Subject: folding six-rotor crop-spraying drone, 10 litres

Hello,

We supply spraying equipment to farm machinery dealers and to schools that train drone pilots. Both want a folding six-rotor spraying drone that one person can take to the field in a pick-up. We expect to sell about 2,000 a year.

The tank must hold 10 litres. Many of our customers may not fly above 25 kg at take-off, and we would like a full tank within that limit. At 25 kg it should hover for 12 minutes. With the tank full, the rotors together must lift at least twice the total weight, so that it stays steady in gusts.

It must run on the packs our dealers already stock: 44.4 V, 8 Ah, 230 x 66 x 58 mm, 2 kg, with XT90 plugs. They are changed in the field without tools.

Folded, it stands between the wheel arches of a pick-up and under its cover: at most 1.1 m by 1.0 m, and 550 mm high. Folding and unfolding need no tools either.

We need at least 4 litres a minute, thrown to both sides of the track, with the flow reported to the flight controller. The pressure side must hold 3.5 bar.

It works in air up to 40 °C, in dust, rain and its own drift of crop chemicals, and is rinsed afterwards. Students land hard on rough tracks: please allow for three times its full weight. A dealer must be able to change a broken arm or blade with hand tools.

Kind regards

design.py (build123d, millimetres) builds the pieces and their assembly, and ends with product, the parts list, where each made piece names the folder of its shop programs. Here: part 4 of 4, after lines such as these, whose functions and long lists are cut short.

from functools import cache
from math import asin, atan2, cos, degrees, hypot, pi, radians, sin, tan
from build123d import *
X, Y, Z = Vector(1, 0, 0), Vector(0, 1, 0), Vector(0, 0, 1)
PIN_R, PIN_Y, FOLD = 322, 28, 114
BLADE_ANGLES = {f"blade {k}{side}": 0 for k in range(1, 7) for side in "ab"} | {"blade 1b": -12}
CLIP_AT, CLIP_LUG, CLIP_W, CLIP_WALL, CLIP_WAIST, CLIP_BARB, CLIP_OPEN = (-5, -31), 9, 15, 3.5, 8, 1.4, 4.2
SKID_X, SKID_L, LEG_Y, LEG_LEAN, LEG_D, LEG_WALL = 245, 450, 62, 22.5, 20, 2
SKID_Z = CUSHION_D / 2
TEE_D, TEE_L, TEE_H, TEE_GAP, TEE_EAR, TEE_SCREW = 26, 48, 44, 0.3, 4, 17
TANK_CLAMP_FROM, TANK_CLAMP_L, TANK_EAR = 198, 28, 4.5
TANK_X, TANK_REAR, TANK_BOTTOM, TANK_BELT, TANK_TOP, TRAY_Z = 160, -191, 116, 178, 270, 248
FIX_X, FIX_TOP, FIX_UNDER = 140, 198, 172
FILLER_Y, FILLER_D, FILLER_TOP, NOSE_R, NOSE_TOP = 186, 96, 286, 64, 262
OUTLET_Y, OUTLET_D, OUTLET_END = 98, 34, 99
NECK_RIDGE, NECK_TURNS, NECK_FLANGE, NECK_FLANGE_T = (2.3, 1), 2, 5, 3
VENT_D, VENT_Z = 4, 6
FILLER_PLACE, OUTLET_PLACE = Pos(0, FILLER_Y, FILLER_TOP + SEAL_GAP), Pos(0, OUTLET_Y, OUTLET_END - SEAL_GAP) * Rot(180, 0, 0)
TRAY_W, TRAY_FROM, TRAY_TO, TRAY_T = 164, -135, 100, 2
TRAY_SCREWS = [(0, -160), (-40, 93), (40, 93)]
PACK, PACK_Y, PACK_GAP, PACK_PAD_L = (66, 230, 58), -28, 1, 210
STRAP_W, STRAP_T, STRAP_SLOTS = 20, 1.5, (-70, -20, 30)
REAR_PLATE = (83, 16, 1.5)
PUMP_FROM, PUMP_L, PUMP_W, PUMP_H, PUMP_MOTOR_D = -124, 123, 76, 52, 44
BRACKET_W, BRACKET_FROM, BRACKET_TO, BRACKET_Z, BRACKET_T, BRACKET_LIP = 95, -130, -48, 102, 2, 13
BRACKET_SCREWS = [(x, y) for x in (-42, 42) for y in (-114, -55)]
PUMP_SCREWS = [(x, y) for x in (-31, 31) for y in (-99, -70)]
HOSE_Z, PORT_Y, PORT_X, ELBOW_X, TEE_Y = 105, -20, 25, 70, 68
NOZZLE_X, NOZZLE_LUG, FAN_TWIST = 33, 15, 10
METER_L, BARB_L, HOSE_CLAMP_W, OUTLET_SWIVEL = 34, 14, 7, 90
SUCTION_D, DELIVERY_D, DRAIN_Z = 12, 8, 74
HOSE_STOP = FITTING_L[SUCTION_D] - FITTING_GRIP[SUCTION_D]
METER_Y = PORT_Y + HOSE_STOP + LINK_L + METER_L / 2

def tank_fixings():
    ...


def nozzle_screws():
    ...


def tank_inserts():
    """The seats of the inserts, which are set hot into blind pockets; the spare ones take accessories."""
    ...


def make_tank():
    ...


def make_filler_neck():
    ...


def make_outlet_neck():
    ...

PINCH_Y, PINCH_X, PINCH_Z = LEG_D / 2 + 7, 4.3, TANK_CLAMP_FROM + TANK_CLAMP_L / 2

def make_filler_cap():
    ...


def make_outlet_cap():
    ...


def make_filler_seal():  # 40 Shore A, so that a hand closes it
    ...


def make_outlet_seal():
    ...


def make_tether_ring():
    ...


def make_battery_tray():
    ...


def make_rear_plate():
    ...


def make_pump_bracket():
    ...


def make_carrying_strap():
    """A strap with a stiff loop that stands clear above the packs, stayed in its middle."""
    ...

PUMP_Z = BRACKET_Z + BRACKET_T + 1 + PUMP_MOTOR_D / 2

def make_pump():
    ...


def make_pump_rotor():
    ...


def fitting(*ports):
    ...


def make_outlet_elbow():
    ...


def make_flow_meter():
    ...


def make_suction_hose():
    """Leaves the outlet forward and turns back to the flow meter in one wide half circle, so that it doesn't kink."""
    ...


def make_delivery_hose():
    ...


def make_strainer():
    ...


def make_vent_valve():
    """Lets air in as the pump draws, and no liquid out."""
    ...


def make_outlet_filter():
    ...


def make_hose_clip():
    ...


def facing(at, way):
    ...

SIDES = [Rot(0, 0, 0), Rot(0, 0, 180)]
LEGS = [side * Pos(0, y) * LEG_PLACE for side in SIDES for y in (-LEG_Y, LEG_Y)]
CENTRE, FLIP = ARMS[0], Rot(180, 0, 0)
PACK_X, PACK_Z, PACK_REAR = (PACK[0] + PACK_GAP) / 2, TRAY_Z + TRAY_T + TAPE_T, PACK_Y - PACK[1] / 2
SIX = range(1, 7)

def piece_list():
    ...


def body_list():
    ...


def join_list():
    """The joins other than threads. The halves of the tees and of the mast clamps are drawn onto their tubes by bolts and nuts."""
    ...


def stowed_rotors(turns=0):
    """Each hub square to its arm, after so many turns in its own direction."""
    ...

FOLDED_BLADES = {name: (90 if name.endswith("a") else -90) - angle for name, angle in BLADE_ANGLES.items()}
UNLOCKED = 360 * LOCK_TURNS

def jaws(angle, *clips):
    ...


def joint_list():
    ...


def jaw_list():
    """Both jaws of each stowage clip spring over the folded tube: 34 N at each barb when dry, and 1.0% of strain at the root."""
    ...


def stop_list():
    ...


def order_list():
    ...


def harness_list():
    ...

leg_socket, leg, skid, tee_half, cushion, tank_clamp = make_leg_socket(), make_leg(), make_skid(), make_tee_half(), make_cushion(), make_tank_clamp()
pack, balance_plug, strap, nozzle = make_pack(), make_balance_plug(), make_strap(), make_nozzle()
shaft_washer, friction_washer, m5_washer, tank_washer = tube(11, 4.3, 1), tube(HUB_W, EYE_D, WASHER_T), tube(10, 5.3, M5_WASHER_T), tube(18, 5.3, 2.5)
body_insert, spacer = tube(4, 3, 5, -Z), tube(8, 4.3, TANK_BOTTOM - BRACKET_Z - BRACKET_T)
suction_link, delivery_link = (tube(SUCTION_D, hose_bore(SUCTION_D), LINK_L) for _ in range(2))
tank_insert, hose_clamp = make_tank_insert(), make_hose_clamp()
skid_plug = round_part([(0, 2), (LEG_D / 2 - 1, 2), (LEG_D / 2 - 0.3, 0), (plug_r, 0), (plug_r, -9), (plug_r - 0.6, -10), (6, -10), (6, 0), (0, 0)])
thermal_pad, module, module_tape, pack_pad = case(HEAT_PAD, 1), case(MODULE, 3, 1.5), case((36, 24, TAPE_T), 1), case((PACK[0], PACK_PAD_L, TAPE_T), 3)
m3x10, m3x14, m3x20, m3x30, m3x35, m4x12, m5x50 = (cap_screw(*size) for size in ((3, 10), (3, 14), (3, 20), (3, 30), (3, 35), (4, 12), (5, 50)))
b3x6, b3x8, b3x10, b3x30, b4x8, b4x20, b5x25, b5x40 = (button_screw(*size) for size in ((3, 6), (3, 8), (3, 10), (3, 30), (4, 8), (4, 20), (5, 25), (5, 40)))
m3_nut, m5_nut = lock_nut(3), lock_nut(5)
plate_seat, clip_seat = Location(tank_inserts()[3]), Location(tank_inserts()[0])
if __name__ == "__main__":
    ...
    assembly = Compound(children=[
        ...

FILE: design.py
        *[place * facing((TEE_EAR, y, TEE_SCREW), X) * m3x14 for place in LEGS for y in (-TEE_SCREW, TEE_SCREW)],  # Tee screw
        *[place * facing((-TEE_EAR, y, TEE_SCREW), -X) * m3_nut for place in LEGS for y in (-TEE_SCREW, TEE_SCREW)],  # Tee nut
        *[side * facing((SKID_X, 2 - SKID_L / 2, SKID_Z), Y) * skid for side in SIDES],  # Skid
        *[side * Pos(SKID_X, 0, SKID_Z) * facing(way * (SKID_L / 2 - 2), way) * skid_plug for side in SIDES for way in (-Y, Y)],  # Skid plug
        *[side * Pos(SKID_X, 0, SKID_Z) * facing(way * SKID_L / 2, -way) * cushion for side in SIDES for way in (-Y, Y)],  # Cushion
        *[place * tank_clamp for place in LEGS],  # Tank clamp
        *[place * facing((PINCH_X, PINCH_Y, PINCH_Z), X) * m3x14 for place in LEGS],  # Pinch screw
        *[place * facing((-PINCH_X, PINCH_Y, PINCH_Z), -X) * m3_nut for place in LEGS],  # Pinch nut
        make_tank(),  # Tank-1
        *[Location(seat) * tank_insert for seat in tank_inserts()],  # Tank insert
        *[Pos(*at, FIX_UNDER) * FLIP * tank_washer for at in tank_fixings()],  # Tank washer
        *[Pos(*at, FIX_UNDER - 2.5) * FLIP * b5x40 for at in tank_fixings()],  # Tank bolt
        *[Pos(*at, FIX_TOP + TANK_EAR) * m5_nut for at in tank_fixings()],  # Tank nut
        FILLER_PLACE * make_filler_neck(),  # Filler neck-1
        OUTLET_PLACE * make_outlet_neck(),  # Outlet neck-1

        Pos(0, FILLER_Y, NOSE_TOP + NECK_FLANGE_T) * make_tether_ring(),  # Tether ring-1
        Pos(0, FILLER_Y, FILLER_TOP) * make_strainer(),  # Strainer-1
        Pos(0, FILLER_Y, FILLER_TOP) * make_filler_seal(),  # Filler seal-1
        FILLER_PLACE * make_filler_cap(),  # Filler cap-1
        FILLER_PLACE * Pos(0, 0, VENT_Z) * make_vent_valve(),  # Vent valve-1
        Pos(0, OUTLET_Y, OUTLET_END) * FLIP * make_outlet_seal(),  # Outlet seal-1
        OUTLET_PLACE * FLIP * make_outlet_filter(),  # Outlet filter-1
        OUTLET_PLACE * make_outlet_cap(),  # Outlet cap-1
        Pos(0, OUTLET_Y, DRAIN_Z) * Rot(0, 0, OUTLET_SWIVEL) * make_outlet_elbow(),  # Outlet elbow-1
        make_suction_hose(),  # Suction hose-1
        Pos(-ELBOW_X, METER_Y, HOSE_Z) * make_flow_meter(),  # Flow meter-1
        facing((-ELBOW_X, PORT_Y + HOSE_STOP, HOSE_Z), Y) * suction_link,  # Suction link-1
        Pos(-ELBOW_X, PORT_Y, HOSE_Z) * fitting((X, SUCTION_D), (Y, SUCTION_D)),  # Suction elbow-1
        facing((-PORT_X, PORT_Y, HOSE_Z), -X) * suction_link,  # Suction link-2
        make_pump(),  # Pump-1
        Pos(0, PUMP_FROM, PUMP_Z) * make_pump_rotor(),  # Pump rotor-1
        facing((PORT_X, PORT_Y, HOSE_Z), X) * delivery_link,  # Delivery link-1
        Pos(ELBOW_X, PORT_Y, HOSE_Z) * fitting((-X, SUCTION_D), (Y, DELIVERY_D)),  # Delivery elbow-1
        make_delivery_hose(),  # Delivery hose-1
        *[facing(Vector(*centre, HOSE_Z) + way * (shoulder + (BARB_L - HOSE_CLAMP_W) / 2), way) * hose_clamp for centre, way, shoulder in (
            ((0, PORT_Y), -X, PORT_X), ((-ELBOW_X, METER_Y), -Y, METER_L / 2), ((0, PORT_Y), X, PORT_X), ((-ELBOW_X, METER_Y), Y, METER_L / 2))],  # Hose clamp
        Pos(0, TEE_Y, HOSE_Z) * fitting((X, DELIVERY_D), (-X, DELIVERY_D), (-Y, DELIVERY_D)),  # Hose tee-1
        *[Pos(0, TEE_Y, HOSE_Z) * side * Pos(NOZZLE_X, 0) * nozzle for side in SIDES],  # Nozzle
        Pos(0, 0, BRACKET_Z) * make_pump_bracket(),  # Pump bracket-1
        *[Pos(*at, BRACKET_Z) * FLIP * b3x10 for at in PUMP_SCREWS],  # Pump screw
        *[Pos(*at, BRACKET_Z + BRACKET_T + 3) * m3_nut for at in PUMP_SCREWS],  # Pump nut
        *[Pos(*at, BRACKET_Z + BRACKET_T) * spacer for at in BRACKET_SCREWS],  # Bracket spacer
        *[Pos(*at, BRACKET_Z) * FLIP * b4x20 for at in BRACKET_SCREWS + nozzle_screws()],  # Bracket screw
        Pos(0, 0, TRAY_Z) * make_battery_tray(),  # Battery tray-1
        *[Pos(*at, TRAY_Z + TRAY_T) * b4x8 for at in TRAY_SCREWS],  # Tray screw
        *[Pos(x, PACK_Y, TRAY_Z + TRAY_T) * pack_pad for x in (PACK_X, -PACK_X)],  # Pack pad
        *[Pos(x, PACK_Y, PACK_Z) * pack for x in (PACK_X, -PACK_X)],  # Pack
        *[Pos(side * 9, PACK_REAR, PACK_Z + 25) * Rot(0, -side * 28, 0) * balance_plug for side in (1, -1)],  # Balance plug
        Pos(0, STRAP_SLOTS[0], TRAY_Z) * make_carrying_strap(),  # Carrying strap-1
        Pos(0, STRAP_SLOTS[2], TRAY_Z) * strap,  # Strap-1
        plate_seat * make_rear_plate(),  # Rear plate-1
        clip_seat * make_hose_clip(),  # Hose clip-1
        *[seat * Pos(0, 0, REAR_PLATE[2]) * b4x8 for seat in (plate_seat, clip_seat)],  # Rear screw
    ])

    product = {
        "name": "Folding six-rotor spraying drone, 10 litres",
        "yearly": 2000,
        "balances": True,
        "pieces": piece_list(),
        "bodies": body_list(),
        "joins": join_list(),
        "joints": joint_list(),
        "stops": stop_list(),
        "limbs": jaw_list(),
        # 180 rpm/V is 0.053 N m/A: 30 A in the phases give the rated torque, 57 A the peak.
        # Each propeller lifts its sixth of 25 kg at 4100 rpm and 1.1 N m, of 26.9 kg (brim full) at 4250 rpm and 1.2 N m, and 107 N at 6500 rpm and 2.9 N m.
        "drives": [{"joint": f"rotor {k}", "by": [f"Stator-{k}", f"Magnets-{k}"], "rated": 1.6, "peak": 3, "speed": 39000, "brake": False} for k in SIX]
        + [{"joint": "pump", "by": ["Pump-1", "Pump rotor-1"], "rated": 0.15, "peak": 0.3, "speed": 18000, "brake": False}],
        "tools": [{"on": "Tank-1", "at": [0, 0, TANK_BELT], "payload_kg": 10}],
        "carries": [{"on": ["Tank-1"], "newtons": 100}],
        # VBAT, 44.4 V, 76 A in hover at 25 kg and 86 A brim full: two 12-cell packs in parallel, each with 43 A through an XT90-S plug and a 10 AWG feed to its own fuse on the distribution board.
        #   The packs have no cut-off of their own: the power module reports their voltage, and the controller lands before they are flat. They are charged and flown as a pair.
        #   Each motor, 14 A in hover and 46 A for seconds at the controller's cap on lift: a 60 A fuse, XT60 and 12 AWG lead to its drive board, then three phase leads;
        #   throttle from M1 to M6 of the controller, with 100 ohms in the signal's ground.
        #   12 V and 3.3 V for gate drivers, lamp and microcontroller are made on each drive board; the angle comes from the shunts, without encoder or brake.
        # VPUMP, 44.4 V, 1.4 A, fused at 4 A: XT30 and pump lead to the pump's own driver; its speed comes from the controller.
        # VAUX, 44.4 V, 0.2 A, fused at 2 A: power module, whose 5 V, 3 A feeds the controller and through it receiver, antennas, lamp and flow meter.
        # There is no stop button: the pilot disarms by radio, and pulling the two pack plugs cuts every rail.
        "harnesses": harness_list(),
        "cables": [{"d": 4, "finish": "black rubber", "through": [["frame", [0, FILLER_Y + FILLER_D / 2 + 10, NOSE_TOP + NECK_FLANGE_T + 1], [0, 0.4, 1]],  # the cap's tether, a flat strap that swivels on it
                                                                  ["frame", [0, FILLER_Y + FILLER_D / 2, FILLER_TOP + 24], [0, -1, 0]],
                                                                  ["filler cap", [0, FILLER_Y + 7, FILLER_TOP + 11], [0, -1, -0.4]]]}],
        "order": order_list(),
        "show": [{"move": {name: -angle for name, angle in BLADE_ANGLES.items() if angle}, "seconds": 0.2},
                 {"move": {**stowed_rotors(8), "pump": 2880}, "seconds": 3.3, "steady": True},
                 {"move": {**FOLDED_BLADES, **{f"lock {k}": UNLOCKED for k in SIX}, **jaws(CLIP_OPEN, *SIX)}, "seconds": 1.2},
                 {"move": {f"fold {k}": FOLD for k in SIX}, "seconds": 2},
                 {"move": jaws(0, *SIX), "seconds": 0.2}],
        "spec": {"grams": 16900, "size": [None, None, 500], "volts": 44.4, "watts": 3400, "run_hours": 0.2,
                 "loads": [{"on": "Hub-1", "newtons": 115, "way": [0, 0, 1]}, {"in": "Delivery hose-1", "bar": 3.5}],
                 "flows": [{"of": "water", "bar": 0, "in": [0, OUTLET_Y, OUTLET_END + 8], "out": [NOZZLE_X, TEE_Y, HOSE_Z - 18], "bore": 1.5}]},
    }
